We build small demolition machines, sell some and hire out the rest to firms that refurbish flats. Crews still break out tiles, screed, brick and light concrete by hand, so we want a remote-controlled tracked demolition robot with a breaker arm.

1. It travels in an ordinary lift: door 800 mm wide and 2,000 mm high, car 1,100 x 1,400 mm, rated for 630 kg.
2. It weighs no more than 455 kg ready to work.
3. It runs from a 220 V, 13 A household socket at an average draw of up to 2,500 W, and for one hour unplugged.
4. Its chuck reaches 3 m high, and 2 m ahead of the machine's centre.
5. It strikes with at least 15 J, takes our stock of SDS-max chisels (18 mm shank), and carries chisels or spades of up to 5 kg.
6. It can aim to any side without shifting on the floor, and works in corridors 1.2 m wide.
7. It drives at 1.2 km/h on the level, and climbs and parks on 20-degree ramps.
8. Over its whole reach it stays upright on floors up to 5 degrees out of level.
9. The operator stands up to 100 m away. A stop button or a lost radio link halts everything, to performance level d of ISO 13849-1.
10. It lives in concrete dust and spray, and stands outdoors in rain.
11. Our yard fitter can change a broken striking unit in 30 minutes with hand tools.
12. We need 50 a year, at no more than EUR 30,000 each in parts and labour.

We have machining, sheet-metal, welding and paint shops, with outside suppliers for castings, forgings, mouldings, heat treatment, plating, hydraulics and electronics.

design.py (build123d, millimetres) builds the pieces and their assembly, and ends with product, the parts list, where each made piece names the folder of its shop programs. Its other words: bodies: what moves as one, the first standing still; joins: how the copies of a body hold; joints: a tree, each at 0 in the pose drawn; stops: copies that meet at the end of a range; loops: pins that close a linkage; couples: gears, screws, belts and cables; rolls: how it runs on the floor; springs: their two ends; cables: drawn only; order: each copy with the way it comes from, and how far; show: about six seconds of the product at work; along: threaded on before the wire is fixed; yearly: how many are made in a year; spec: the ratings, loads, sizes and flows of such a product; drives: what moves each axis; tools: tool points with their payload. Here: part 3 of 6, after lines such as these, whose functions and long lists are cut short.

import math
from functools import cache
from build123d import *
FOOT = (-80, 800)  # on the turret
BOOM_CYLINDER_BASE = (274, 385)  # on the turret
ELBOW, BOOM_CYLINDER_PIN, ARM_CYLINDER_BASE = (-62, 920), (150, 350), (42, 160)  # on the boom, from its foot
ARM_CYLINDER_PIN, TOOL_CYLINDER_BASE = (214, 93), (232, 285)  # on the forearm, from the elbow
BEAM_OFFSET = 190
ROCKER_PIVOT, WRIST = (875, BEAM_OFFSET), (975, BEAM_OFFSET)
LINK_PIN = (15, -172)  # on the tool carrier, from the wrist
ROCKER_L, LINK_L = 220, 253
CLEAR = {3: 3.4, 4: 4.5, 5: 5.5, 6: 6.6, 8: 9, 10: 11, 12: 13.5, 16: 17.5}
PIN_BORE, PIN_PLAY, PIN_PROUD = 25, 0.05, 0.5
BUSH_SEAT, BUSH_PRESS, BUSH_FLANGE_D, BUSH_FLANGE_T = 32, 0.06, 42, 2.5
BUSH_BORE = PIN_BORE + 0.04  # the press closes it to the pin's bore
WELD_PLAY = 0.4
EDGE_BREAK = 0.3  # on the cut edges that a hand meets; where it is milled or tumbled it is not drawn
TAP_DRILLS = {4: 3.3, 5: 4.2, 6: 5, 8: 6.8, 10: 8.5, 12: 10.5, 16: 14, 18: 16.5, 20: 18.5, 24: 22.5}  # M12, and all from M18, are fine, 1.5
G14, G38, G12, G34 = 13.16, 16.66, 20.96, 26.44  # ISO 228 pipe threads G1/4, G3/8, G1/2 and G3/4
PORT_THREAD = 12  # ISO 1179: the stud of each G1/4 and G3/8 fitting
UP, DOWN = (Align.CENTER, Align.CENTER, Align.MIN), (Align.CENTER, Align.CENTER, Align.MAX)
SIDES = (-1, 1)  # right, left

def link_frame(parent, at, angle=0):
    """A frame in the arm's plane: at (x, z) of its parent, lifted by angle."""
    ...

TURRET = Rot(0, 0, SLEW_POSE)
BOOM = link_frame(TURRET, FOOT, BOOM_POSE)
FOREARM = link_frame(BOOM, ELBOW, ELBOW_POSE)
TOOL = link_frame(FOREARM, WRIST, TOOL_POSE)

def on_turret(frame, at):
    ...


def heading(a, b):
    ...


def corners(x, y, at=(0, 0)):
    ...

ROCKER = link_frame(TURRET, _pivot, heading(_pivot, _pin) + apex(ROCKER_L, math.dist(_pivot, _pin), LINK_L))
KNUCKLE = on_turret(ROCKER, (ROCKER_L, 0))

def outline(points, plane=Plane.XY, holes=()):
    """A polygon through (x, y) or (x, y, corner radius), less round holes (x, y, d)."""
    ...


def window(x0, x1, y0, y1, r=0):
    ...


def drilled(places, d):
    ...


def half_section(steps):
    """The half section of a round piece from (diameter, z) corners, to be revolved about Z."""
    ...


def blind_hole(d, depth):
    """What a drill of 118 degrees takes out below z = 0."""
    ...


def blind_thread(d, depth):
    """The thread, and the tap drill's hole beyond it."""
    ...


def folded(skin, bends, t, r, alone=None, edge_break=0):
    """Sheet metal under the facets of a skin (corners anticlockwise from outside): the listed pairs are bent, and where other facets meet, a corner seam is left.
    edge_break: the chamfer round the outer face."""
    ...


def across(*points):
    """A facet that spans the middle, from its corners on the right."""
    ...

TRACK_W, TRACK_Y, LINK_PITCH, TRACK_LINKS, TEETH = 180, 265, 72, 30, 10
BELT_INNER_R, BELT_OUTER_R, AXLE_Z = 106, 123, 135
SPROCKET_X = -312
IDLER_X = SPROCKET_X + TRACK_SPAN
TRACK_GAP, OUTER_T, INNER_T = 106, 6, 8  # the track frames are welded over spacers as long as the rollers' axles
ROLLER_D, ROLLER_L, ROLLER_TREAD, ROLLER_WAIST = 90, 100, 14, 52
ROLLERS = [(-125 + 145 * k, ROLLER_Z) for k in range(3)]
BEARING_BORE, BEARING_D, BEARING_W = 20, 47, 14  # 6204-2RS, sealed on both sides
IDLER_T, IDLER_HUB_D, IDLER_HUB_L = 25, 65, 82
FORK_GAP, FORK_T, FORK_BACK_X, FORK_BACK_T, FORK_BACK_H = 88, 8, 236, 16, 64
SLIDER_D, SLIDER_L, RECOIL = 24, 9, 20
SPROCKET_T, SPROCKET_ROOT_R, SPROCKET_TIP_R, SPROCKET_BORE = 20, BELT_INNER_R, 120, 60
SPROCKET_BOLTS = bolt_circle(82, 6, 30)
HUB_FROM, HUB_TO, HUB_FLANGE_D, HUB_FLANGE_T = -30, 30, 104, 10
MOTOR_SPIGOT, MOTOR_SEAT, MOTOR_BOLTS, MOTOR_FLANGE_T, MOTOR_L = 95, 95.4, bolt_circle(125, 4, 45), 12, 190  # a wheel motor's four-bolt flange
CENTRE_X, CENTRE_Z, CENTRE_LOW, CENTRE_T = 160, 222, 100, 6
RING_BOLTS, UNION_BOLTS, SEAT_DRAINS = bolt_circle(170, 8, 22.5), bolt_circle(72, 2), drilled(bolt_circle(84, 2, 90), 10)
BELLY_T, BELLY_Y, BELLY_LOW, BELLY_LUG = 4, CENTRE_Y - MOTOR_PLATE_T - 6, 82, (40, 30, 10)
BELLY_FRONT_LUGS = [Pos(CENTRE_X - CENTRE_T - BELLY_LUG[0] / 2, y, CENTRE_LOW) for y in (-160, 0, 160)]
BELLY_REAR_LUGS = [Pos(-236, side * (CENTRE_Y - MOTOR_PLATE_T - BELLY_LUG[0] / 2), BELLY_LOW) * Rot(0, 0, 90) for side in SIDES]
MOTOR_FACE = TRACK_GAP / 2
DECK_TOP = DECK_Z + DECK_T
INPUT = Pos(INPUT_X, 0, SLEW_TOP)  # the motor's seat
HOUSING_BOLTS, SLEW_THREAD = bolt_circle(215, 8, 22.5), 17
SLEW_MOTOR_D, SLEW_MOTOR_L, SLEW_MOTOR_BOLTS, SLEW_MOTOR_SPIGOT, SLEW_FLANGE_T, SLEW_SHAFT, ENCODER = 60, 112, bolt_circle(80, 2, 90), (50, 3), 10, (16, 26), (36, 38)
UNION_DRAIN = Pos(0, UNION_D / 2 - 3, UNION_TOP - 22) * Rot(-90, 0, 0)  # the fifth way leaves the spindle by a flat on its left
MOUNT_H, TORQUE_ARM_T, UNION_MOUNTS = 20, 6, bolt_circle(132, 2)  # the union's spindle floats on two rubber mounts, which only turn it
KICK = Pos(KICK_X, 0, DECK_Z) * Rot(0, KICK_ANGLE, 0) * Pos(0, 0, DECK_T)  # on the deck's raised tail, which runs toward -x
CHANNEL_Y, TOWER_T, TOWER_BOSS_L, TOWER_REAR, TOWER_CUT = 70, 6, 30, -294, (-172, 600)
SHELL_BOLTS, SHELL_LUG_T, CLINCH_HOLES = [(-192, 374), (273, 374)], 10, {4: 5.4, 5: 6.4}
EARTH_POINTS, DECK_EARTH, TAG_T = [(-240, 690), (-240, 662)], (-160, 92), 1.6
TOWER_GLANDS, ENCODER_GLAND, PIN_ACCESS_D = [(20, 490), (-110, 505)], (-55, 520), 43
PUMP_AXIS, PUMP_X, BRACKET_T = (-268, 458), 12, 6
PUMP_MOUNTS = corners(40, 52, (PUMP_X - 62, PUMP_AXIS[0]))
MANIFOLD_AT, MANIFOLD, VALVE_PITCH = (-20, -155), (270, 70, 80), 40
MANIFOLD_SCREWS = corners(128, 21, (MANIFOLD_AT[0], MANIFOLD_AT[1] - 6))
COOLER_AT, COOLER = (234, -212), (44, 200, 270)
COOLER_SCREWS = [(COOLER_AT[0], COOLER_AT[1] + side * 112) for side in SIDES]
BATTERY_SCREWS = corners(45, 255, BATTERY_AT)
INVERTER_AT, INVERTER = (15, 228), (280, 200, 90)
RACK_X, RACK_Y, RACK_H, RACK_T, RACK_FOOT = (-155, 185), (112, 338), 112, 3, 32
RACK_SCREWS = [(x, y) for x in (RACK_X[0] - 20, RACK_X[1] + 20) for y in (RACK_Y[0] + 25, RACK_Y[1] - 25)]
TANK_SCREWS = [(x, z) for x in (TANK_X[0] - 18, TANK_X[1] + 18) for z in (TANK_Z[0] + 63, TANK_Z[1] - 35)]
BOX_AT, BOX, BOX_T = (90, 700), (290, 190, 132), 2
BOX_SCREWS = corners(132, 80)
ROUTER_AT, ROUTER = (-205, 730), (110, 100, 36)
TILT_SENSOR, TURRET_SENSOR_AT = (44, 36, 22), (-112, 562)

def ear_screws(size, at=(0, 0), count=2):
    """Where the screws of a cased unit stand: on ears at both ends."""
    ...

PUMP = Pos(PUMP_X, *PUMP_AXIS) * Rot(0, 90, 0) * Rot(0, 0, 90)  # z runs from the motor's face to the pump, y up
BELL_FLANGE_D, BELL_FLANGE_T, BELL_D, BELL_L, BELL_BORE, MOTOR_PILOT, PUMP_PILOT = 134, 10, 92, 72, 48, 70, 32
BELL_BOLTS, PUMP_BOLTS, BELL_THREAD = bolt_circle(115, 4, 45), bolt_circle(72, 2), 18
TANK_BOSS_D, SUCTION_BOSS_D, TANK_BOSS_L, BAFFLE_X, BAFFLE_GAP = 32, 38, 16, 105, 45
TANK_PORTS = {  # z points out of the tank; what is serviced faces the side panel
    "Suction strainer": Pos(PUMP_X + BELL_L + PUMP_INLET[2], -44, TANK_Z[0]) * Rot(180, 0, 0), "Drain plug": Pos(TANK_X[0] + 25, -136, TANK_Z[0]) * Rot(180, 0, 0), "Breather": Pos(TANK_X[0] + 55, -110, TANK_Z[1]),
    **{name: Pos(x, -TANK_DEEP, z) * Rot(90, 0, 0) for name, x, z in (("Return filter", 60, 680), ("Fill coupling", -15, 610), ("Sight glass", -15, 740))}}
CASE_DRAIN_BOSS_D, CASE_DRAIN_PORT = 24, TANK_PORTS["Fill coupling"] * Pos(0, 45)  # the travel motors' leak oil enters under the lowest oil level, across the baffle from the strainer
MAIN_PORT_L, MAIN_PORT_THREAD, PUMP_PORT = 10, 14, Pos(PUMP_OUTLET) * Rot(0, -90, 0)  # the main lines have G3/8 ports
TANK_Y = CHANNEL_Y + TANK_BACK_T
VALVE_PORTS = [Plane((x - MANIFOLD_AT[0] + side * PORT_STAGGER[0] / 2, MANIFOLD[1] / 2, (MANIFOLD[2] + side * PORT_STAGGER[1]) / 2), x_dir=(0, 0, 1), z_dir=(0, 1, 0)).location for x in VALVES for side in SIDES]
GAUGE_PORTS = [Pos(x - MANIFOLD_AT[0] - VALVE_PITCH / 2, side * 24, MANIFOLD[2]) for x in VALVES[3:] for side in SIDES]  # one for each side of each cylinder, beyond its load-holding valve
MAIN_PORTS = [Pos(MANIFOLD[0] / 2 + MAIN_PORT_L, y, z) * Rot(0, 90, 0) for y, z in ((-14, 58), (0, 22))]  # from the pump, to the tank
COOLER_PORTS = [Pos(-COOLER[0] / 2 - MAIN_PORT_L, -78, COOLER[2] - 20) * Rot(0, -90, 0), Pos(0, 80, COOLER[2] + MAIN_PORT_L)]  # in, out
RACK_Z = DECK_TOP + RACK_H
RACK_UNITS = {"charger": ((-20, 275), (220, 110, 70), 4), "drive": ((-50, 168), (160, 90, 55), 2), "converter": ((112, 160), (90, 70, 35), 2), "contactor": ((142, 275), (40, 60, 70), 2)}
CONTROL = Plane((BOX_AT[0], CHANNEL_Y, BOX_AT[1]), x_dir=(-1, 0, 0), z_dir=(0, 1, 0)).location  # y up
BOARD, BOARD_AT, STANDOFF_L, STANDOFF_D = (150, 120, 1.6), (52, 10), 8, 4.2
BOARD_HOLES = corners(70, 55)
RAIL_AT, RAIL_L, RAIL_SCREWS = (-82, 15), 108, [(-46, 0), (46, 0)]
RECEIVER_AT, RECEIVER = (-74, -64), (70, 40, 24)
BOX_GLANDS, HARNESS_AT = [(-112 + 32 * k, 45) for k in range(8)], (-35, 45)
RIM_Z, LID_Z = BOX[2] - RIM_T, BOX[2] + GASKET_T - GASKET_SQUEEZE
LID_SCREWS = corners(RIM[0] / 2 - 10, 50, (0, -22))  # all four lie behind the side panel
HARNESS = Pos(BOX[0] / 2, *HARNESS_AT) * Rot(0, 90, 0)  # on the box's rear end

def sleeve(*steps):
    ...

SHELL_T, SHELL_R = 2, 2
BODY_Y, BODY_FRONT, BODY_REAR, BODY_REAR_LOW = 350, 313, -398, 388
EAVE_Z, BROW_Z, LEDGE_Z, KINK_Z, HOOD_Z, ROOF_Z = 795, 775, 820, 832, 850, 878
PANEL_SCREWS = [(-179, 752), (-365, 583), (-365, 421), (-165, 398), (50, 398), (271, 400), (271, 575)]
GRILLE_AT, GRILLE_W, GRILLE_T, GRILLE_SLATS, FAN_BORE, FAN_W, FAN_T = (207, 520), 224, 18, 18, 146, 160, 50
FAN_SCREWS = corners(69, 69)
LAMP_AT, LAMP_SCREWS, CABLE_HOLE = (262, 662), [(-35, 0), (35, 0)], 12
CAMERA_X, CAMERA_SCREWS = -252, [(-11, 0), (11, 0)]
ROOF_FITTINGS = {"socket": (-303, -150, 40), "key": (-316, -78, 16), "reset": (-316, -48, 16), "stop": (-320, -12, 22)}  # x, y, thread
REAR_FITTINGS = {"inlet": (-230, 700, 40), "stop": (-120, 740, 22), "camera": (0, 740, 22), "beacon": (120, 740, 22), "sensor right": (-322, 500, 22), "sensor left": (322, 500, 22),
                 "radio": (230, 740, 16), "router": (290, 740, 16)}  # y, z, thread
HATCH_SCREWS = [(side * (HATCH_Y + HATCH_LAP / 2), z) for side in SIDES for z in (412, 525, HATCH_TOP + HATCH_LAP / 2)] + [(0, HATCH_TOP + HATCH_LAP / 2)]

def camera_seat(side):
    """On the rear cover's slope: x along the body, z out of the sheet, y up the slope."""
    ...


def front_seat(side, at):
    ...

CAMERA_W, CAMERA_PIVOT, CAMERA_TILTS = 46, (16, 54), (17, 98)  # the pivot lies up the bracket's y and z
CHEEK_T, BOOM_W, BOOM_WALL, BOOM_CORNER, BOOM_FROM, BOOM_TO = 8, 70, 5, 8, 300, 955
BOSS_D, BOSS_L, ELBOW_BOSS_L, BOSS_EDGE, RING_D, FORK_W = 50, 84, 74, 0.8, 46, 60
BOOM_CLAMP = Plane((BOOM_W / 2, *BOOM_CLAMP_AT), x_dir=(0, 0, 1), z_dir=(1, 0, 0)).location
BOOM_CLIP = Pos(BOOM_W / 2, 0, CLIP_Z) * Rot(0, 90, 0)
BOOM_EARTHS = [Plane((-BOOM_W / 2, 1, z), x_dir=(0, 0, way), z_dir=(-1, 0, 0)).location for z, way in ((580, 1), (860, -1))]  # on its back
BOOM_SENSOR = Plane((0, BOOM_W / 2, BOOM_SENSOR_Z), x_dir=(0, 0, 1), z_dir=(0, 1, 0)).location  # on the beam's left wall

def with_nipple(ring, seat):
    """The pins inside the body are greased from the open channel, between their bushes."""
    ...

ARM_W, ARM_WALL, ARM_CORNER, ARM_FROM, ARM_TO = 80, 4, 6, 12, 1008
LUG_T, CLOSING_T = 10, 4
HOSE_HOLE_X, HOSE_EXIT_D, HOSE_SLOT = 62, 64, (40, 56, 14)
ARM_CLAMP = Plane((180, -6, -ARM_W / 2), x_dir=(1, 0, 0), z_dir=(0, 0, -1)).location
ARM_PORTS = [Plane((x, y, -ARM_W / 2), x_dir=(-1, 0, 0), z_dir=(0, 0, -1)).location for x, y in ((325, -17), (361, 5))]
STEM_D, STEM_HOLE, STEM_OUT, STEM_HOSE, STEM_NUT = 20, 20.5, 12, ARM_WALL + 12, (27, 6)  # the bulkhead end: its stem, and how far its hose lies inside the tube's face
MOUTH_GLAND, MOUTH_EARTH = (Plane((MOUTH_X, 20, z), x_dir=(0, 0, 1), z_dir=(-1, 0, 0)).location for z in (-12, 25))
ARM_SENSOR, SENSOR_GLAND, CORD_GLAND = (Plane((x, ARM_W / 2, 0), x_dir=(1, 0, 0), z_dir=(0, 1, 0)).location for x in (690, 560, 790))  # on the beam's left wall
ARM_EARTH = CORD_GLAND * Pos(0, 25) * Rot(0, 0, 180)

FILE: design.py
def make_closing_plate():
    with BuildPart() as plate:
        extrude(outline(window(ARM_FROM, 150, -ARM_W / 2, ARM_W / 2)), amount=CLOSING_T)
        with BuildSketch():
            with Locations((HOSE_HOLE_X, 0)):
                RectangleRounded(*HOSE_SLOT)
        extrude(amount=CLOSING_T, mode=Mode.SUBTRACT)
    return plate.part


def make_elbow_cheek():
    top, under = BEAM_OFFSET + ARM_W / 2, BEAM_OFFSET - ARM_W / 2
    shape = [(-76, 152, 8), (10, top + 6, 6), (140, top + 4, 6), (238, 350, 46), (378, top + 4, 6), (382, under + 2, 4), (120, under - 2, 10), (66, 60, 6), (78, 20, 10), (72, -38, 26), (-68, -38, 30)]
    with BuildPart() as cheek:
        extrude(outline(shape, Plane.XZ, drilled(((0, 0), TOOL_CYLINDER_BASE), PIN_BORE)), amount=CHEEK_T / 2, both=True)
    return cheek.part


def make_elbow_lug():
    under = BEAM_OFFSET - ARM_W / 2
    with BuildPart() as lug:
        extrude(outline([(76, under), (76, 62, 10), (242, 58, 36), (296, under)], Plane.XZ, drilled([ARM_CYLINDER_PIN], PIN_BORE)), amount=LUG_T / 2, both=True)
    return lug.part


# ---------------------------------------------------------------- tool linkage
TOOL_GAP, ROCKER_T, ROCKER_W, ROCKER_BOW, ROCKER_BORE = 90, 10, 50, 22, 20
LINK_T, LINK_W, LINK_BOW, LINK_HOLE, LINK_SINK = 12, 56, 34, 12, 19
LINK_R = (LINK_L**2 / 4 + LINK_BOW**2) / (2 * LINK_BOW)
WEB_T, WEB_ARC = 4, (-28, 17)
WEB_R = LINK_R + LINK_W / 2 - WEB_T - 3


def bowed_link(length, bow, width, t, bore):
    with BuildPart() as link:
        with BuildSketch(Plane.XZ):
            with BuildLine():
                spine = ThreePointArc((0, 0), (length / 2, bow), (length, 0))
            SlotArc(spine, width)
            with Locations((0, 0), (length, 0)):
                Circle(bore / 2, mode=Mode.SUBTRACT)
        extrude(amount=t / 2, both=True)
    return link.part


def make_rocker():
    return bowed_link(ROCKER_L, ROCKER_BOW, ROCKER_W, ROCKER_T, ROCKER_BORE)


def link_blank():
    return bowed_link(LINK_L, LINK_BOW, LINK_W, LINK_T, BUSH_SEAT)


def make_link_plate():
    with BuildPart() as plate:
        add(link_blank())
        with Locations(*[Pos(LINK_L / 2, side * LINK_T / 2, LINK_BOW) * Rot(-90 * side, 0, 0) for side in SIDES]):
            CounterSinkHole(LINK_HOLE / 2, LINK_SINK / 2, LINK_T, 90)
    return plate.part


def make_link_web():
    with BuildPart() as web:
        with BuildSketch():
            with Locations((WEB_R + WEB_T / 2, 0)):
                Rectangle(WEB_T, FORK_W)
        revolve(axis=Axis((0, 0, 0), (0, -1, 0)), revolution_arc=WEB_ARC[1] - WEB_ARC[0])
    return web.part


# ---------------------------------------------------------------- tool carrier and hammer
CARRIER_Z, CARRIER_X, CRADLE_Y, CRADLE_T, CRADLE_R, CRADLE_THROAT = -235, (-100, 150), 64, 6, 7, 20
TIE_AT, TIE_D, TIE_BORE = (9, -83), 26, 16
HAMMER_X, BARREL_D, LINER_T, LINER_ARC = 72, 70, 3, 160
LINER_SQUEEZE = 0.5
LINER_R = BARREL_D / 2 - LINER_SQUEEZE
CLAMP_Z, CLAMP_L, CLAMP_H, CLAMP_GAP, CLAMP_SCREW_Y, CLAMP_SINK, CLAMP_THREAD, COUNTERBORE_D = -659, 60, 50, 10, 50, 14, 18, 15
CHIN = ((175, -585), (143, -688))
SHELF_X, SHELF_Y, SOCKET_AT, BOND_AT = (0, 46), 104, (22, 84), (104, 54)  # the leads arrive on the left, outside the link and the rockers
SENSOR_PAD = (84, 44, 6)  # on the left cheek, so that the carrier's tilt sensor turns about the normal of its base
CARRIER_SENSOR = Plane((-50, TOOL_GAP / 2 + CHEEK_T, -125), x_dir=(0, 0, -1), z_dir=(0, 1, 0)).location
# A steel plate is screwed to the hammer. Two sleeves on it hold it between the buffer and two rebound rings, which press on each other with 1 kN
BUFFER, BUFFER_X, BUFFER_CELL_D, BUFFER_SQUEEZE, REBOUND_T, REBOUND_SQUEEZE = (150, 90, 20), 10, 20, 0.5, 8, 1
BUFFER_CELLS = [(x, y) for x in (4, 34, 64) for y in (-28, 0, 28)]
CRADLE_TOP = CARRIER_Z - CHEEK_T
PLATE_X, PLATE_T = (BUFFER_X - BUFFER[0] / 2, 110), 10
PLATE_TOP = CRADLE_TOP - BUFFER[2] + BUFFER_SQUEEZE
HAMMER_TOP = PLATE_TOP - PLATE_T
HAMMER_SCREWS, HAMMER_THREAD = corners(45, 28, (49, 0)), 24  # in the four threads of the hammer's rear handle; the heads of the rear two stand in the buffer's cells
SLEEVES = [(-30, side * 20) for side in SIDES]
SLEEVE_D, SLEEVE_HOLE, SLEEVE_L, SLEEVE_FLANGE_D, SLEEVE_FLANGE_T = 20, 20.5, CARRIER_Z + REBOUND_T - REBOUND_SQUEEZE - PLATE_TOP, 38, 6


def make_tool_cheek():
    holes = drilled(((0, 0), LINK_PIN), PIN_BORE) + drilled(((-67, -49), (-55, -202)), TIE_BORE) + [(*TIE_AT, TIE_D + WELD_PLAY)]
    with BuildPart() as cheek:
        extrude(outline([(-83, CARRIER_Z), (60, CARRIER_Z), (46, 32, 34), (-102, 32, 48)], Plane.XZ, holes), amount=CHEEK_T / 2, both=True)
    return cheek.part


def make_sensor_pad():
    long, wide, t = SENSOR_PAD
    with BuildPart() as pad:
        extrude(outline(window(-long / 2, long / 2, -wide / 2, wide / 2, 5), holes=drilled(ear_screws(TILT_SENSOR), 5)), amount=t)
    return pad.part


def make_cheek_tie():
    with BuildPart() as tie:
        Cylinder(TIE_D / 2, TOOL_GAP + 2 * CHEEK_T)
        Hole(TIE_BORE / 2)
    return tie.part


def make_cradle_top():
    rear, front = CARRIER_X
    shape = [(rear, -CRADLE_Y, 5), (front, -CRADLE_Y, 5), (front, CRADLE_Y, 5), (SHELF_X[1] + 20, CRADLE_Y, 8), (SHELF_X[1], SHELF_Y, 14), (SHELF_X[0], SHELF_Y, 5), (SHELF_X[0], CRADLE_Y, 5), (rear, CRADLE_Y, 5)]
    holes = [(*SOCKET_AT, 22.5), (*BOND_AT, 6), *drilled(SLEEVES, SLEEVE_HOLE)]
    with BuildPart() as top:
        extrude(outline(shape, holes=holes), amount=-CHEEK_T, dir=(0, 0, 1))
    return top.part


CHIN_WAY = (Vector(*CHIN[1]) - Vector(*CHIN[0])).normalized()
CHIN_SEAT = Plane(((CHIN[0][0] + CHIN[1][0]) / 2, 0, (CHIN[0][1] + CHIN[1][1]) / 2), x_dir=(0, 1, 0), z_dir=(-CHIN_WAY.Y, 0, CHIN_WAY.X))


def make_cradle_side(edge_break=EDGE_BREAK):
    notch, shoulder = HAMMER_X + CLAMP_GAP / 2 + CLAMP_H, CLAMP_Z + CLAMP_L / 2
    shape = [(*CHIN[0], CRADLE_R + CRADLE_T), (CARRIER_X[1], CRADLE_TOP), (CARRIER_X[0], CRADLE_TOP), (-102, -286, 4), (-67, -314, 4), (81, -331, CRADLE_THROAT), (107, shoulder), (notch, shoulder), (notch, CHIN[1][1]), CHIN[1]]
    with BuildPart() as side:
        extrude(outline(shape, Plane.XZ), amount=CRADLE_T / 2, both=True)
        if edge_break:
            chamfer(side.faces().filter_by(Axis.Y).edges(), edge_break)
    return side.part


def make_cradle_front(edge_break=EDGE_BREAK):
    top, knee, tip = ((x, CRADLE_T - CRADLE_Y, z) for x, z in ((CARRIER_X[1], CRADLE_TOP), *CHIN))
    with BuildPart() as front:
        add(folded({"front": across(top, knee), "chin": across(knee, tip)}, [("front", "chin")], CRADLE_T, CRADLE_R, edge_break=edge_break))
        with Locations(CHIN_SEAT):
            with Locations(*CAMERA_SCREWS):
                Hole(4 / 2, CRADLE_T + 1)
    return front.part


def clamp_block():
    """The hammer's axis is z; the block lies on its +x side."""
    with BuildPart() as block:
        extrude(outline([(CLAMP_GAP / 2, -CRADLE_Y), (CLAMP_GAP / 2 + CLAMP_H, -CRADLE_Y), (CLAMP_GAP / 2 + CLAMP_H, CRADLE_Y), (CLAMP_GAP / 2, CRADLE_Y)]), amount=CLAMP_L / 2, both=True)
        Hole(LINER_R + LINER_T)
    return block.part


def make_clamp_seat():
    with BuildPart() as seat:
        add(clamp_block())
        with Locations(*[Pos(CLAMP_GAP / 2, side * CLAMP_SCREW_Y, 0) * Rot(0, -90, 0) for side in SIDES]):
            add(blind_thread(8, CLAMP_THREAD), mode=Mode.SUBTRACT)
    return seat.part


def make_clamp_cap():
    with BuildPart() as cap:
        add(clamp_block())
        with Locations(*[Pos(CLAMP_GAP / 2 + CLAMP_H, side * CLAMP_SCREW_Y, 0) * Rot(0, 90, 0) for side in SIDES]):
            CounterBoreHole(CLEAR[8] / 2, COUNTERBORE_D / 2, CLAMP_SINK)
    return cap.part


def make_clamp_liner():
    with BuildPart() as liner:
        with BuildSketch(Plane.XZ.rotated((0, 0, -LINER_ARC / 2))):
            with Locations((LINER_R + LINER_T / 2, 0)):
                Rectangle(LINER_T, CLAMP_L - 2)
        revolve(axis=Axis.Z, revolution_arc=LINER_ARC)
    return liner.part


def make_hammer_plate():
    with BuildPart() as plate:
        extrude(outline(window(*PLATE_X, -BUFFER[1] / 2, BUFFER[1] / 2, 10), holes=drilled(SLEEVES, 10) + drilled(HAMMER_SCREWS, CLEAR[8])), amount=PLATE_T)
    return plate.part


def make_hammer_buffer():
    with BuildPart() as buffer:
        extrude(outline(window(BUFFER_X - BUFFER[0] / 2, BUFFER_X + BUFFER[0] / 2, -BUFFER[1] / 2, BUFFER[1] / 2, 10), holes=drilled(SLEEVES, SLEEVE_HOLE) + drilled(BUFFER_CELLS, BUFFER_CELL_D)), amount=BUFFER[2])
    return buffer.part

def make_rebound_ring():
    with BuildPart() as ring:
        Cylinder(SLEEVE_FLANGE_D / 2, REBOUND_T, align=UP)
        Hole(SLEEVE_HOLE / 2)
    return ring.part


def make_hammer_sleeve():
    """Screwed onto the hammer's plate, it slides in the cradle's top: it takes the side load, and leaves the thrust to the buffer and the rebound to the ring under its flange."""
    top = SLEEVE_L + SLEEVE_FLANGE_T
    with BuildPart() as guide:
        revolve(half_section([(CLEAR[10], 0), (SLEEVE_D - 1, 0), (SLEEVE_D, 0.5), (SLEEVE_D, SLEEVE_L), (SLEEVE_FLANGE_D, SLEEVE_L), (SLEEVE_FLANGE_D, top - 0.5), (SLEEVE_FLANGE_D - 1, top), (CLEAR[10], top)]), Axis.Z)
    return guide.part


HAMMER_ROWS = [(HAMMER_TOP, -125, 50, 100), (-325, -138, 56, 108), (-385, -142, 58, 110), (-445, -119, 58, 110), (-505, -99, 57, 107), (-565, -72, 52, 99), (-622, -44, 44, 88)]  # z, x from, x to, width


@cache
def make_hammer():
    with BuildPart() as hammer:
        for z, x0, x1, width in HAMMER_ROWS:
            with BuildSketch(Plane.XY.offset(z)):
                with Locations(((x0 + x1) / 2, 0)):
                    RectangleRounded(x1 - x0, width, 30)
        loft()
        with BuildSketch(Plane.XZ):
            with BuildLine():
                Polyline((39, -712), (BARREL_D / 2, -706), (BARREL_D / 2, -615), (0, -615), (0, -870), (35, -870))
                ThreePointArc((35, -870), (48, -800), (39, -712))
            make_face()
        revolve(axis=Axis.Z)
        with Locations(*[(x - HAMMER_X, y, HAMMER_TOP) for x, y in HAMMER_SCREWS]):
            Cylinder(8 / 2, HAMMER_THREAD, align=DOWN, mode=Mode.SUBTRACT)
    return hammer.part


def make_hammer_motor_cover():
    with BuildPart() as cover:
        with Locations((-118, 0, -462)):
            Box(84, 96, 135)
        fillet(cover.edges(), 20)
        with BuildSketch(Plane.XZ):
            with Locations((-112, -412)):
                SlotOverall(68, 38, rotation=90)
        extrude(amount=57, both=True)  # brush covers
        add(make_hammer(), mode=Mode.SUBTRACT)
    return cover.part


def make_hammer_chuck():
    with BuildPart() as chuck:
        revolve(half_section([(0, -870), (66, -870), (76, -880), (74, -904), (56, -912), (44, -922), (18, -922), (18, -875), (0, -875)]), Axis.Z)  # SDS-max bore 18
        with Locations((0, 0, -880)):
            with PolarLocations(44, 6):
                Cylinder(11, 45, align=DOWN, mode=Mode.SUBTRACT)
    return chuck.part


# ---------------------------------------------------------------- pins, caps and bushes
CAP_D, ROCKER_CAP_D, CAP_T, CAP_SINK, PIN_THREAD, GREASE_D = 40, 34, 12, 7, 18, 3
LINK_GREASE = (FORK_W + LINK_T) / 2 - 2.5
GREASE_OUTLETS = {"Joint pin": (-LINK_GREASE, LINK_GREASE), "Rocker pin": (-LINK_GREASE, 0, LINK_GREASE), "Foot pin": ()}  # the other pins have one, in the middle
KEEPER_T, TANG_L, TANG_FLATS = 6, 5.5, 18  # each main pin's left end has two flats in a keeper on its fork, and the cap draws their shoulders against it
BUSH_L, ROCKER_PIN_END = 22, ROCKER_T - 0.5
PIN_SPANS = {"Lug pin": FORK_W + 2 * LUG_T, "Boom pin": BOOM_W + 2 * CHEEK_T, "Forearm pin": ARM_W + 2 * CHEEK_T, "Joint pin": TOOL_GAP + 2 * CHEEK_T, "Foot pin": TOOL_GAP + 2 * TOWER_BOSS_L}


def greased(name, blank, low, high):
    """Cap threads in both ends, and a greaseway between them that opens to the bushes."""
    outlets = GREASE_OUTLETS.get(name, (0,))
    with BuildPart() as pin:
        add(blank)
        with Locations(Pos(0, 0, high), Pos(0, 0, low) * Rot(180, 0, 0)):
            add(blind_thread(8, PIN_THREAD), mode=Mode.SUBTRACT)
        if outlets:
            Hole(TAP_DRILLS[8] / 2)
        for z in outlets:
            with Locations((0, 0, z)):
                Cylinder(GREASE_D / 2, PIN_BORE, rotation=(0, 90, 0), mode=Mode.SUBTRACT)
    return pin.part


def flats(across_flats, z, length):
    """What two flats take off a round end, from z down."""
    with BuildSketch(Plane.XY.offset(z - length)) as sketch:
        with Locations(*[(side * (across_flats / 2 + 5), 0) for side in SIDES]):
            Rectangle(10, 2 * across_flats)
    return sketch.sketch


def pivot_pin(name):
    fork = PIN_SPANS[name] / 2
    low, high = -fork - TANG_L, fork + PIN_PROUD
    with BuildPart() as pin:
        with Locations((0, 0, low)):
            Cylinder((PIN_BORE - PIN_PLAY) / 2, high - low, align=UP)
        chamfer(pin.edges().filter_by(GeomType.CIRCLE), 1)
        extrude(flats(TANG_FLATS, -fork, TANG_L), amount=TANG_L, mode=Mode.SUBTRACT)
    return greased(name, pin.part, low, high)


def make_pin_keeper():
    with BuildPart() as keeper:
        Cylinder(CAP_D / 2, KEEPER_T, align=UP)
        with BuildSketch():
            Circle((PIN_BORE + 0.6) / 2)
            Rectangle(TANG_FLATS + 0.4, CAP_D, mode=Mode.INTERSECT)
        extrude(amount=KEEPER_T, mode=Mode.SUBTRACT)
    return keeper.part


def make_lug_pin():
    return pivot_pin("Lug pin")


def make_boom_pin():
    return pivot_pin("Boom pin")


def make_forearm_pin():
    return pivot_pin("Forearm pin")


def make_joint_pin():
    return pivot_pin("Joint pin")


def make_foot_pin():
    return pivot_pin("Foot pin")


def make_rocker_pin():
    body, neck, end = PIN_BORE - PIN_PLAY, ROCKER_BORE - PIN_PLAY, TOOL_GAP / 2 + ROCKER_PIN_END
    half = [(0, end), (neck - 1.6, end), (neck, end - 0.8), (neck, TOOL_GAP / 2), (body - 1, TOOL_GAP / 2), (body, TOOL_GAP / 2 - 0.5)]
    with BuildPart() as pin:
        revolve(half_section(half + [(d, -z) for d, z in half[::-1]]), Axis.Z)
    return greased("Rocker pin", pin.part, -end, end)


def pin_cap(d):
    with BuildPart() as cap:
        Cylinder(d / 2, CAP_T, align=UP)
        chamfer(cap.edges().sort_by(Axis.Z)[-1], 1.5)
        with Locations((0, 0, CAP_T)):
            CounterBoreHole(CLEAR[8] / 2, COUNTERBORE_D / 2, CAP_SINK)
    return cap.part


def make_pin_cap():
    return pin_cap(CAP_D)


def make_rocker_cap():
    return pin_cap(ROCKER_CAP_D)


def flanged_bush(length):
    """The flange stands on z = 0."""
    seat = BUSH_SEAT + BUSH_PRESS
    with BuildPart() as bush:
        revolve(half_section([(BUSH_BORE, -length), (seat - 1, -length), (seat, -length + 1), (seat, 0), (BUSH_FLANGE_D, 0), (BUSH_FLANGE_D, BUSH_FLANGE_T), (BUSH_BORE + 1.6, BUSH_FLANGE_T), (BUSH_BORE, BUSH_FLANGE_T - 0.8)]), Axis.Z)
    return bush.part


def make_pivot_bush():
    return flanged_bush(BUSH_L)


def make_link_bush():
    return flanged_bush(LINK_T - 0.5)


# ---------------------------------------------------------------- cylinders: z runs from the base pin to the rod's pin, the ports lie toward +x
EYE_D, EYE_W, EYE_FLAT = 52, 54, 23
EYE_NIPPLE = Rot(0, 0, 60) * Pos(EYE_D / 2, 0, 0) * Rot(0, 90, 0)
BARREL_FROM, CAP_FACE, PISTON_L, PISTON_NOSE, GLAND_HEAD, GLAND_IN, GLAND_THREAD, GLAND_NOSE = 32, 42, 34, 10, 34, 32, 14, 9
PORT_D, PORT_L, PORT_HOLE, BANJO_EYE, BANJO_HEAD, BANJO_REACH, CRIMP_D, CRIMP_L, TIE_PITCH = 22, 28, 6, 17, 5, 58, 17, 36, 19
BURST_VALVE = (4.5, 0.5, 13.5)  # in each port, under the 14.5 of thread that it leaves to the banjo's bolt; it shuts when a hose fails: bore, from, to
SEAM_LAND, SEAM_ANGLE, CAP_RIM = 1, 30, 5  # barrel and cap are bevelled to a V over the cap's spigot, which the weld fills flush
ROD_SCREW, GLAND_PITCH, ROD_PITCH, RELIEF_W, ROD_PLAY, SEAL_CORD, SEAL_SQUEEZE = 30, 1.5, 1.5, 3, 0.1, 2.5, 0.6
ROD_CORD, PISTON_SINK = 2, RELIEF_W + 0.5  # an O-ring in the rod's relief seals the piston's thread


class Ram:
    """The sizes of one cylinder."""

    def __init__(self, bore, outside, rod, stroke, head_d, rod_thread, neck_d, neck_l, port_floor, flats):
        self.bore, self.rod, self.stroke, self.head_d, self.rod_thread, self.neck_d, self.neck_l = bore, rod, stroke, head_d, rod_thread, neck_d, neck_l
        self.outside, self.gland_thread, self.flats = outside, bore + 3, flats
        self.barrel_to = CAP_FACE + PISTON_L + stroke + GLAND_IN
        self.shut = self.barrel_to + GLAND_HEAD + 4 + neck_l
        self.rod_l = self.shut - neck_l - CAP_FACE - PISTON_L
        self.ports = (CAP_FACE + PISTON_NOSE - 2, self.barrel_to - GLAND_IN + GLAND_NOSE / 2)
        self.port_x = bore / 2 + port_floor
        self.root = bore + 2 * SEAM_LAND
        self.bevel = round((outside - self.root) / 2 * math.tan(math.radians(SEAM_ANGLE)), 1)


ARM_RAM = Ram(bore=55, outside=65, rod=32, stroke=360, head_d=82, rod_thread=24, neck_d=38, neck_l=86, port_floor=2.5, flats=32)  # stock tube that leaves 2.5 to each boom cheek
TOOL_RAM = Ram(bore=40, outside=50, rod=25, stroke=300, head_d=60, rod_thread=18, neck_d=34, neck_l=82, port_floor=2, flats=27)
NECK_THREAD, HOOK_HOLE = ROD_SCREW + 4, (6, 5, GLAND_HEAD - 11)  # the hook spanner's holes: across, deep, from the barrel's end
STOP_TUBE_D, STOP_TUBE_L = 48, 48  # keeps the boom's cylinder short of dead centre
SEAL_GROOVE, GUIDE_GROOVE = (4, 6.3, 4), (12.5, 9.7, 1.3)  # on the piston: from its nose, wide, deep
ROD_SEAL_GROOVE, WIPER_GROOVE, WIPER_MOUTH = (12, 6.3, 4), (GLAND_HEAD - 6, 4, 4), 5  # in the gland: from the barrel's end, wide, deep; the wiper's lip stands out of a mouth so much over the rod (ISO 6195 A)
STATIC_GROOVE = (-GLAND_THREAD - 7, 3.4, 1.95)


def make_cylinder_eye():
    with BuildPart() as eye:
        Cylinder(EYE_D / 2, EYE_W)
        Hole(BUSH_SEAT / 2)
        chamfer(eye.edges().filter_by(GeomType.CIRCLE), BOSS_EDGE)
        split(bisect_by=Plane.YZ.offset(EYE_FLAT), keep=Keep.BOTTOM)
    return eye.part


def make_foot_eye():
    return with_nipple(make_cylinder_eye(), EYE_NIPPLE)


def barrel(ram):
    with BuildPart() as tube:
        revolve(half_section([(ram.bore, BARREL_FROM), (ram.root, BARREL_FROM), (ram.outside, BARREL_FROM + ram.bevel), (ram.outside, ram.barrel_to), (ram.gland_thread, ram.barrel_to),
                              (ram.gland_thread, ram.barrel_to - GLAND_THREAD), (ram.gland_thread - GLAND_PITCH, ram.barrel_to - GLAND_THREAD), (ram.bore, ram.barrel_to - GLAND_THREAD - 2.5)]), Axis.Z)
        revolve(groove(ram.gland_thread, (ram.barrel_to - GLAND_THREAD, RELIEF_W, 0.2), True), Axis.Z, mode=Mode.SUBTRACT)
        with Locations(*[Pos(ram.port_x, 0, z) * Rot(0, 90, 0) for z in ram.ports]):
            Cylinder((PORT_D + WELD_PLAY) / 2, PORT_L, align=UP, mode=Mode.SUBTRACT)
            Cylinder(PORT_HOLE / 2, 8, align=DOWN, mode=Mode.SUBTRACT)
    return tube.part


def base_cap(ram):
    with BuildPart() as cap:
        revolve(half_section([(0, EYE_FLAT), (36, EYE_FLAT), (ram.outside, BARREL_FROM - CAP_RIM), (ram.outside, BARREL_FROM - ram.bevel), (ram.root, BARREL_FROM),
                              (ram.bore - 0.2, BARREL_FROM), (ram.bore - 0.2, CAP_FACE - 1), (ram.bore - 2.2, CAP_FACE), (0, CAP_FACE)]), Axis.Z)
    return cap.part


def groove(d, at, outward=False):
    """The ring that a groove takes out of a diameter d."""
    z, width, depth = at
    floor = d + 2 * depth * (1 if outward else -1)
    return half_section([(floor, z), (d, z), (d, z + width), (floor, z + width)])


def gland(ram):
    """The barrel's end is z = 0."""
    pilot, nose, mouth = ram.bore - 0.06, ram.bore - 8, ram.rod + WIPER_MOUTH
    with BuildPart() as head:
        revolve(half_section([(ram.rod, -GLAND_IN), (nose, -GLAND_IN), (nose, -GLAND_IN + GLAND_NOSE - 1), (pilot, -GLAND_IN + GLAND_NOSE), (pilot, -GLAND_THREAD + 2), (ram.gland_thread, -GLAND_THREAD + 3.5), (ram.gland_thread, -RELIEF_W),
                              (pilot, -RELIEF_W), (pilot, 0), (ram.head_d, 0), (ram.head_d, GLAND_HEAD - 1), (ram.head_d - 2, GLAND_HEAD), (mouth, GLAND_HEAD), (mouth, WIPER_GROOVE[0]), (ram.rod, WIPER_GROOVE[0])]), Axis.Z)
        revolve(groove(pilot, STATIC_GROOVE), Axis.Z, mode=Mode.SUBTRACT)
        for at in (ROD_SEAL_GROOVE, WIPER_GROOVE):
            revolve(groove(ram.rod, at, True), Axis.Z, mode=Mode.SUBTRACT)
        with Locations(*[Pos(0, side * ram.head_d / 2, HOOK_HOLE[2]) * Rot(-90 * side, 0, 0) for side in SIDES]):
            add(blind_hole(*HOOK_HOLE[:2]), mode=Mode.SUBTRACT)
    return head.part


def piston(ram):
    """Its nose ends at z = 0, and has flats: a spanner there and a bar in the eye tighten both of the rod's threads."""
    d, top, sink = ram.bore - 0.4, PISTON_L - PISTON_NOSE, ram.rod_thread + 0.8
    with BuildPart() as body:
        revolve(half_section([(ram.rod_thread, -PISTON_NOSE), (ram.flats + 5, -PISTON_NOSE), (ram.flats + 5, 0), (d - 1, 0), (d, 0.5), (d, top),
                              (sink + 0.8, top), (sink, top - 0.4), (sink, top - PISTON_SINK), (ram.rod_thread, top - PISTON_SINK)]), Axis.Z)
        for at in (SEAL_GROOVE, GUIDE_GROOVE):
            revolve(groove(d, at), Axis.Z, mode=Mode.SUBTRACT)
        extrude(flats(ram.flats, -1, PISTON_NOSE), amount=PISTON_NOSE, mode=Mode.SUBTRACT)
    return body.part


def rod(ram):
    """The shoulder at the piston is z = 0."""
    d, thread, relief = ram.rod - ROD_PLAY, ram.rod_thread, ram.rod_thread - 2.4
    half = [(0, -ROD_SCREW), (thread - 2.4, -ROD_SCREW), (thread, -ROD_SCREW + 1.2), (thread, -RELIEF_W), (relief, -RELIEF_W), (relief, 0), (d - 1, 0), (d, 1.5)]
    with BuildPart() as bar:
        revolve(half_section(half + [(d, ram.rod_l - z) for d, z in half[::-1]]), Axis.Z)
    return bar.part


def rod_neck(ram):
    """The rod's shoulder is z = 0."""
    top = ram.neck_l - EYE_FLAT
    with BuildPart() as neck:
        revolve(half_section([(0, 0), (ram.neck_d - 2, 0), (ram.neck_d, 1), (ram.neck_d, top - 8), (ram.neck_d - 8, top), (0, top)]), Axis.Z)
        with Locations(Rot(180, 0, 0)):
            add(blind_thread(ram.rod_thread, NECK_THREAD), mode=Mode.SUBTRACT)
        revolve(groove(ram.neck_d, (12, 2, 1.5)), Axis.Z, mode=Mode.SUBTRACT)
    return neck.part


def seal_ring(inside, outside, at, lips=False):
    low, high = at[0] + 0.8, at[0] + at[1] - 0.8
    cup = [(inside + 2.4, low), (inside + 3, high - 1.6), (outside - 3, high - 1.6), (outside - 2.4, low)] if lips else []
    with BuildPart() as ring:
        revolve(half_section([(inside, low), *cup, (outside, low), (outside, high), (inside, high)]), Axis.Z)
    return ring.part


def wiper(ram):
    low, high = WIPER_GROOVE[0] + 0.1, WIPER_GROOVE[0] + WIPER_GROOVE[1] - 0.1
    back, lip = ram.rod + 2 * WIPER_GROOVE[2], ram.rod - 2 * SEAL_SQUEEZE
    return sleeve((ram.rod + 1, low), (back, low), (back, high), (ram.rod + WIPER_MOUTH - 1, high), (lip + 1.6, GLAND_HEAD + 1), (lip, GLAND_HEAD + 1), (ram.rod + 1, high))


def ram_seals(ram):
    """Piston seal, guide ring, rod seal, wiper and gland O-ring, each at its free size in its groove."""
    with BuildPart() as o_ring:
        Torus(ram.bore / 2 - STATIC_GROOVE[2] / 2, SEAL_CORD / 2)
    return [*[seal_ring(ram.bore - 0.4 - 2 * at[2], ram.bore + over, at) for at, over in ((SEAL_GROOVE, 2 * SEAL_SQUEEZE), (GUIDE_GROOVE, -0.04))],
            seal_ring(ram.rod - 2 * SEAL_SQUEEZE, ram.rod + 2 * ROD_SEAL_GROOVE[2], ROD_SEAL_GROOVE, True), wiper(ram), o_ring.part]


def rod_ring(ram):
    with BuildPart() as o_ring:
        Torus((ram.rod_thread - 2.5 + ROD_CORD) / 2, ROD_CORD / 2)
    return o_ring.part


def make_arm_barrel():
    return barrel(ARM_RAM)


def make_tool_barrel():
    return barrel(TOOL_RAM)


def make_arm_base_cap():
    return base_cap(ARM_RAM)


def make_tool_base_cap():
    return base_cap(TOOL_RAM)


def make_arm_gland():
    return gland(ARM_RAM)


def make_tool_gland():
    return gland(TOOL_RAM)


def make_arm_piston():
    return piston(ARM_RAM)


def make_tool_piston():
    return piston(TOOL_RAM)


def make_arm_rod():
    return rod(ARM_RAM)


def make_tool_rod():
    return rod(TOOL_RAM)


def make_arm_rod_neck():
    return rod_neck(ARM_RAM)


def make_tool_rod_neck():
    return rod_neck(TOOL_RAM)


def make_stop_tube():
    with BuildPart() as tube:
        Cylinder(STOP_TUBE_D / 2, STOP_TUBE_L, align=UP)
        Hole((ARM_RAM.rod - ROD_PLAY - 0.04) / 2)
    return tube.part


def threaded_boss(d, thread, length):
    with BuildPart() as port:
        Cylinder(d / 2, length, align=UP)
        chamfer(port.edges().sort_by(Axis.Z)[-1], 0.5)
        Hole(thread / 2)
    return port.part


def make_port_boss():
    return threaded_boss(PORT_D, G14, PORT_L)


def banjo(thread, eye, crimp):
    """Hollow bolt, eye and crimped sleeve; the hose leaves along +x."""
    with BuildPart() as end:
        Cylinder(thread / 2, PORT_THREAD, align=DOWN)
        Cylinder(eye / 2, BANJO_EYE, align=UP)
        with BuildSketch(Plane.XY.offset(BANJO_EYE)):
            RegularPolygon((eye - 3) / 2, 6, major_radius=False)
        extrude(amount=BANJO_HEAD)
        with Locations(Pos(0, 0, BANJO_EYE / 2) * Rot(0, 90, 0)):
            Cylinder(5, 24, align=UP)
            with Locations((0, 0, BANJO_REACH)):
                Cylinder(crimp / 2, CRIMP_L, align=DOWN)
        with Locations((0, 0, -PORT_THREAD)):
            Cylinder(round(thread - 7) / 2, 20, align=UP, mode=Mode.SUBTRACT)
    return end.part


def ram_frames(ram, base, pin):
    """The frames of a cylinder's barrel and of its rod (at the piston's shoulder), and its length between pins."""
    frame = link_frame(TURRET, base, heading(base, pin) - 90) * Rot(0, 0, 180)
    length = math.dist(base, pin)
    return frame, frame * Pos(0, 0, length - ram.neck_l - ram.rod_l), length


RAMS = {"boom": (ARM_RAM, *ram_frames(ARM_RAM, BOOM_CYLINDER_BASE, on_turret(BOOM, BOOM_CYLINDER_PIN))),
        "arm": (ARM_RAM, *ram_frames(ARM_RAM, on_turret(BOOM, ARM_CYLINDER_BASE), on_turret(FOREARM, ARM_CYLINDER_PIN))),
        "tool": (TOOL_RAM, *ram_frames(TOOL_RAM, on_turret(FOREARM, TOOL_CYLINDER_BASE), KNUCKLE))}


# ---------------------------------------------------------------- where the copies stand
def outward(side):
    """z points out to that side, y up."""
    return Rot(0, 0, 90 + 90 * side) * Rot(90, 0, 0)


def both(frame, at, y):
    """On a pivot's axis, y to the right and to the left, z outward."""
    return [link_frame(frame, at) * Pos(0, side * y, 0) * outward(side) for side in SIDES]


def pair(frame, y):
    return [frame * Pos(0, side * y, 0) for side in SIDES]


def on(frames, places, z=0):
    return [frame * Pos(x, y, z) for frame in (frames if isinstance(frames, list) else [frames]) for x, y in places]


def lifted(frames, z):
    return [frame * Pos(0, 0, z) for frame in frames]


def ends(frames, z):
    """Both ends of what lies along each frame's z, z outward."""
    return [frame * turn * Pos(0, 0, z) for frame in frames for turn in (Rot(0, 0, 0), FLIP)]


FLIP = Rot(180, 0, 0)
TRACKS = pair(Location(), TRACK_Y)
SPROCKETS = both(Location(), (SPROCKET_X, AXLE_Z), TRACK_Y)
IDLERS = both(Location(), (IDLER_X, AXLE_Z), TRACK_Y)
WHEELS = [both(Location(), at, TRACK_Y)[k] for k in range(2) for at in ROLLERS]
TRAVEL_SHAFTS = lifted(SPROCKETS, -MOTOR_FACE)
TRAVEL_MOTORS = [shaft * Rot(0, 0, 90 + 90 * side) for shaft, side in zip(TRAVEL_SHAFTS, SIDES)]
TENSIONERS = [track * Pos(0, 0, AXLE_Z) * Rot(0, 90, 0) for track in TRACKS]  # z runs forward
BEARINGS = ends(WHEELS, ROLLER_L / 2 - BEARING_W) + ends(IDLERS, IDLER_HUB_L / 2 - BEARING_W)
PIVOTS = [("Foot pin", TURRET, FOOT), ("Boom pin", TURRET, BOOM_CYLINDER_BASE), ("Boom pin", BOOM, BOOM_CYLINDER_PIN), ("Boom pin", BOOM, ARM_CYLINDER_BASE), ("Joint pin", FOREARM, (0, 0)),
          ("Lug pin", FOREARM, ARM_CYLINDER_PIN), ("Forearm pin", FOREARM, TOOL_CYLINDER_BASE), ("Joint pin", TOOL, (0, 0)), ("Joint pin", TOOL, LINK_PIN)]
PIN_CAPS = [both(frame, at, PIN_SPANS[name] / 2 + beyond)[k] for name, frame, at in PIVOTS for k, beyond in enumerate((PIN_PROUD, KEEPER_T))]
ROCKER_CAPS = [place for x in (0, ROCKER_L) for place in both(ROCKER, (x, 0), TOOL_GAP / 2 + ROCKER_T)]
CAP_SEATS = lifted(PIN_CAPS + ROCKER_CAPS, CAP_T - CAP_SINK)
PIVOT_BOSSES = [both(frame, at, 0)[0] for frame, at in ((BOOM, (0, 0)), (FOREARM, ROCKER_PIVOT), (FOREARM, WRIST))]
BARRELS, RODS = [ram[1] for ram in RAMS.values()], [ram[2] for ram in RAMS.values()]
GLANDS = [frame * Pos(0, 0, ram.barrel_to) for ram, frame, _, _ in RAMS.values()]
PISTONS = lifted(RODS, PISTON_NOSE - PISTON_L)
NECKS = [frame * Pos(0, 0, ram.rod_l) for ram, _, frame, _ in RAMS.values()]
EYES = [frame * Rot(90, 0, 0) * Rot(0, 0, 90) for frame in BARRELS] + [frame * Pos(0, 0, length) * Rot(90, 0, 0) * Rot(0, 0, -90) for _, frame, _, length in RAMS.values()]
PORTS = [frame * Pos(ram.port_x, 0, z) * Rot(0, 90, 0) for ram, frame, _, _ in RAMS.values() for z in ram.ports]
BANJO_TURNS = (180, 0, 0, 0, -10, 8)  # from the way toward the base pin
MANIFOLD_SEAT, COOLER_SEAT = TURRET * Pos(*MANIFOLD_AT, DECK_TOP), TURRET * Pos(*COOLER_AT, DECK_TOP)
MAIN_BANJOS = [seat * port * Rot(0, 0, turn) for seat, port, turn in ((TURRET * PUMP * Pos(0, 0, BELL_L), PUMP_PORT, 90), (MANIFOLD_SEAT, MAIN_PORTS[0], 180),
                                                                      (MANIFOLD_SEAT, MAIN_PORTS[1], -90), (COOLER_SEAT, COOLER_PORTS[0], 180), (COOLER_SEAT, COOLER_PORTS[1], -90))]
BOOM_BEAM, FOREARM_BEAM = BOOM * Pos(ELBOW[0], 0, 0), FOREARM * Pos(0, 0, BEAM_OFFSET)
STEMS, TWIN_CLAMPS = [FOREARM_BEAM * port for port in ARM_PORTS], [BOOM_BEAM * BOOM_CLAMP, FOREARM_BEAM * ARM_CLAMP]
BANJOS = [port * Pos(0, 0, PORT_L) * Rot(0, 0, turn) for port, turn in zip(PORTS, BANJO_TURNS)] + lifted(STEMS, STEM_OUT)
TRANSMITTERS, HOSE_ENDS = ([MANIFOLD_SEAT * port for port in ports] for ports in (GAUGE_PORTS, VALVE_PORTS[6:]))
TANK = TURRET * Pos(0, -TANK_Y, 0)
TANK_BOSSES = [TANK * port for port in TANK_PORTS.values()]
DRAIN_BANJO_TURN = -150  # the case drain hose leaves the union aft and up, and the tank aft and down
BANJOS += [seat * Rot(0, 0, DRAIN_BANJO_TURN) for seat in (TURRET * UNION_DRAIN, TANK * CASE_DRAIN_PORT * Pos(0, 0, TANK_BOSS_L))]
HATCH = TURRET * Plane((BODY_REAR, 0, 0), x_dir=(0, -1, 0), z_dir=(-1, 0, 0)).location
GRILLES, LAMPS = ([TURRET * front_seat(side, at).location for side in SIDES] for at in (GRILLE_AT, LAMP_AT))
FANS = [grille * FLIP * Pos(0, 0, SHELL_T) for grille in GRILLES]
CAMERA_SEATS = [TURRET * camera_seat(side).location for side in SIDES] + [TOOL * CHIN_SEAT.location]
CAMERAS = [seat * Pos(0, *CAMERA_PIVOT) * Rot(tilt, 0, 0) for seat, tilt in zip(CAMERA_SEATS, (CAMERA_TILTS[0], *CAMERA_TILTS))]
ROOF = {name: TURRET * Pos(x, y, ROOF_Z) for name, (x, y, _) in ROOF_FITTINGS.items()}
REAR = {name: TURRET * Plane((BODY_REAR, y, z), x_dir=(0, -1, 0), z_dir=(-1, 0, 0)).location for name, (y, z, _) in REAR_FITTINGS.items()}
UNITS = {name: TURRET * Pos(*at, RACK_Z) for name, (at, _, _) in RACK_UNITS.items()}
BOX_FLOOR = TURRET * CONTROL * Pos(0, 0, BOX_T)
RAIL = BOX_FLOOR * Pos(*RAIL_AT)
STUDS = on(RAIL, RAIL_SCREWS) + on(BOX_FLOOR, ear_screws(RECEIVER, RECEIVER_AT))
BOX_GLAND_SEATS = [TURRET * CONTROL * Pos(x, -BOX[1] / 2, z) * Rot(90, 0, 0) for x, z in BOX_GLANDS]
ROUTER_SEAT, HARNESS_SEAT = both(TURRET, ROUTER_AT, CHANNEL_Y)[1], TURRET * CONTROL * HARNESS
GLAND_SEATS = BOX_GLAND_SEATS + [both(TURRET, at, CHANNEL_Y)[1] for at in TOWER_GLANDS] + [FOREARM_BEAM * CORD_GLAND, FOREARM_BEAM * MOUTH_GLAND]
SMALL_GLAND_SEATS = [both(TURRET, ENCODER_GLAND, CHANNEL_Y)[1], FOREARM_BEAM * SENSOR_GLAND]
SENSOR_SEATS = [both(TURRET, TURRET_SENSOR_AT, CHANNEL_Y)[1], BOOM_BEAM * BOOM_SENSOR, FOREARM_BEAM * ARM_SENSOR, TOOL * CARRIER_SENSOR * Pos(0, 0, SENSOR_PAD[2])]
HAMMER_SOCKET = TOOL * Pos(*SOCKET_AT, CRADLE_TOP) * FLIP
HOSE_TIE = BANJOS[4] * Plane((26, TIE_PITCH / 2, BANJO_EYE / 2), x_dir=(0, 1, 0), z_dir=(-1, 0, 0)).location  # the rod end's hose is tied to the base end's fitting
LEAD_COUPLER = TOOL * Plane((162, -20, -300), z_dir=(0.07, 0.22, -1)).location
HAMMER = TOOL * Pos(HAMMER_X, 0, 0)
CLAMP = HAMMER * Pos(0, 0, CLAMP_Z)
DECK = TURRET * Pos(0, 0, DECK_TOP)
EARTHS = ([both(TURRET, at, CHANNEL_Y)[0] for at in EARTH_POINTS] + [TOOL * Pos(*BOND_AT, CARRIER_Z) * Rot(0, 0, -90), DECK * Pos(*DECK_EARTH) * Rot(0, 0, 180)]
          + [BOOM_BEAM * seat for seat in BOOM_EARTHS] + [FOREARM_BEAM * seat for seat in (MOUTH_EARTH, ARM_EARTH)])
BELLY_LUGS = BELLY_FRONT_LUGS + BELLY_REAR_LUGS


def side_wall(places, y):
    return [both(TURRET, at, y)[k] for k in range(2) for at in places]

def panel_nuts(d):
    return [seats[name] * FLIP * Pos(0, 0, SHELL_T) for seats, fittings in ((ROOF, ROOF_FITTINGS), (REAR, REAR_FITTINGS)) for name in fittings if fittings[name][2] == d]


SCREWS = {  # thread, length, button head, places
    "Roller screw": (10, 25, False, [wheel * turn * Pos(0, 0, TRACK_GAP / 2 + t) for wheel in WHEELS for turn, t in ((Location(), OUTER_T), (FLIP, INNER_T))]),
    "Idler screw": (10, 35, False, ends(IDLERS, FORK_GAP / 2 + FORK_T + SLIDER_L)),
    "Travel motor bolt": (10, 35, False, on(TRAVEL_MOTORS, MOTOR_BOLTS, MOTOR_FLANGE_T)),
    "Sprocket bolt": (8, 25, False, on(SPROCKETS, SPROCKET_BOLTS, SPROCKET_T / 2 + HUB_FLANGE_T)),
    "Slew ring bolt": (10, 35, False, on(Pos(0, 0, CENTRE_Z - CENTRE_T) * FLIP, RING_BOLTS)),
    "Slew housing bolt": (10, 30, False, on(DECK, HOUSING_BOLTS)),
    "Slew motor screw": (8, 25, False, on(TURRET * INPUT, SLEW_MOTOR_BOLTS, SLEW_FLANGE_T)),
    "Belly screw": (10, 16, True, [lug * FLIP * Pos(0, 0, BELLY_T) for lug in BELLY_LUGS]),
    "Union body screw": (6, 16, False, on(Pos(0, 0, CENTRE_Z - CENTRE_T) * FLIP, UNION_BOLTS)),
    "Manifold screw": (6, 30, False, on(DECK, MANIFOLD_SCREWS, 22)),
    "Mount screw": (8, 16, False, on(DECK, PUMP_MOUNTS, MOUNT_H + BRACKET_T) + on(DECK, UNION_MOUNTS, MOUNT_H + TORQUE_ARM_T)),
    "Bell screw": (8, 30, False, on(TURRET * PUMP, BELL_BOLTS, BELL_FLANGE_T + BRACKET_T)),
    "Pump screw": (8, 25, False, on(TURRET * PUMP, PUMP_BOLTS, BELL_L + 10)),
    "Cooler screw": (8, 16, False, on(DECK, COOLER_SCREWS, 8)),
    "Tank screw": (6, 10, False, [both(TURRET, at, TANK_Y)[0] for at in TANK_SCREWS]),
    "Battery screw": (8, 16, False, on(TURRET * KICK, BATTERY_SCREWS, 8)),
    "Inverter screw": (5, 10, False, on(DECK, ear_screws(INVERTER, INVERTER_AT, 4), 3)),
    "Rack screw": (5, 10, False, on(DECK, RACK_SCREWS, RACK_T)),
    "Unit screw": (5, 12, False, on(TURRET, [p for at, size, count in RACK_UNITS.values() for p in ear_screws(size, at, count)], RACK_Z + 3)),
    "Router screw": (5, 10, False, on(ROUTER_SEAT, ear_screws(ROUTER), 3)),
    "Box screw": (5, 8, False, on(BOX_FLOOR, BOX_SCREWS)),
    "Earth screw": (6, 10, False, lifted(EARTHS, TAG_T)),
    "Board screw": (3, 6, False, on(TURRET * CONTROL * Pos(*BOARD_AT), BOARD_HOLES, STANDOFF_L + BOARD[2])),
    "Lid screw": (4, 8, True, on(TURRET * CONTROL, LID_SCREWS, LID_Z + BOX_T)),
    "Fan screw": (4, 14, True, on(FANS, FAN_SCREWS, 4)),
    "Lamp screw": (4, 8, True, on([lamp * FLIP for lamp in LAMPS], LAMP_SCREWS, SHELL_T)),
    "Bracket screw": (4, 8, True, on(CAMERA_SEATS, CAMERA_SCREWS, SHELL_T)),
    "Camera screw": (4, 8, True, ends([unit * Rot(0, 90, 0) for unit in CAMERAS], CAMERA_W / 2 + SHELL_T)),
    "Shell bolt": (10, 16, True, side_wall(SHELL_BOLTS, BODY_Y)),
    "Panel screw": (5, 12, True, side_wall(PANEL_SCREWS, BODY_Y + SHELL_T) + on(HATCH, HATCH_SCREWS, SHELL_T)),
    "Cap screw": (8, 20, False, CAP_SEATS[1::2] + CAP_SEATS[:4:2]),
    "Clamp screw": (8, 60, False, [CLAMP * Pos(CLAMP_SINK - CLAMP_GAP / 2 - CLAMP_H, side * CLAMP_SCREW_Y, 0) * Rot(0, -90, 0) for side in SIDES]),
    "Hammer screw": (8, 30, False, on(TOOL, HAMMER_SCREWS, PLATE_TOP)),
    "Sleeve screw": (10, 50, False, on(TOOL, SLEEVES, PLATE_TOP + SLEEVE_L + SLEEVE_FLANGE_T)),
    "Sensor screw": (5, 8, False, on(SENSOR_SEATS, ear_screws(TILT_SENSOR), 3)),
    "Clip screw": (6, 8, False, lifted([BOOM_BEAM * BOOM_CLIP], 1)),
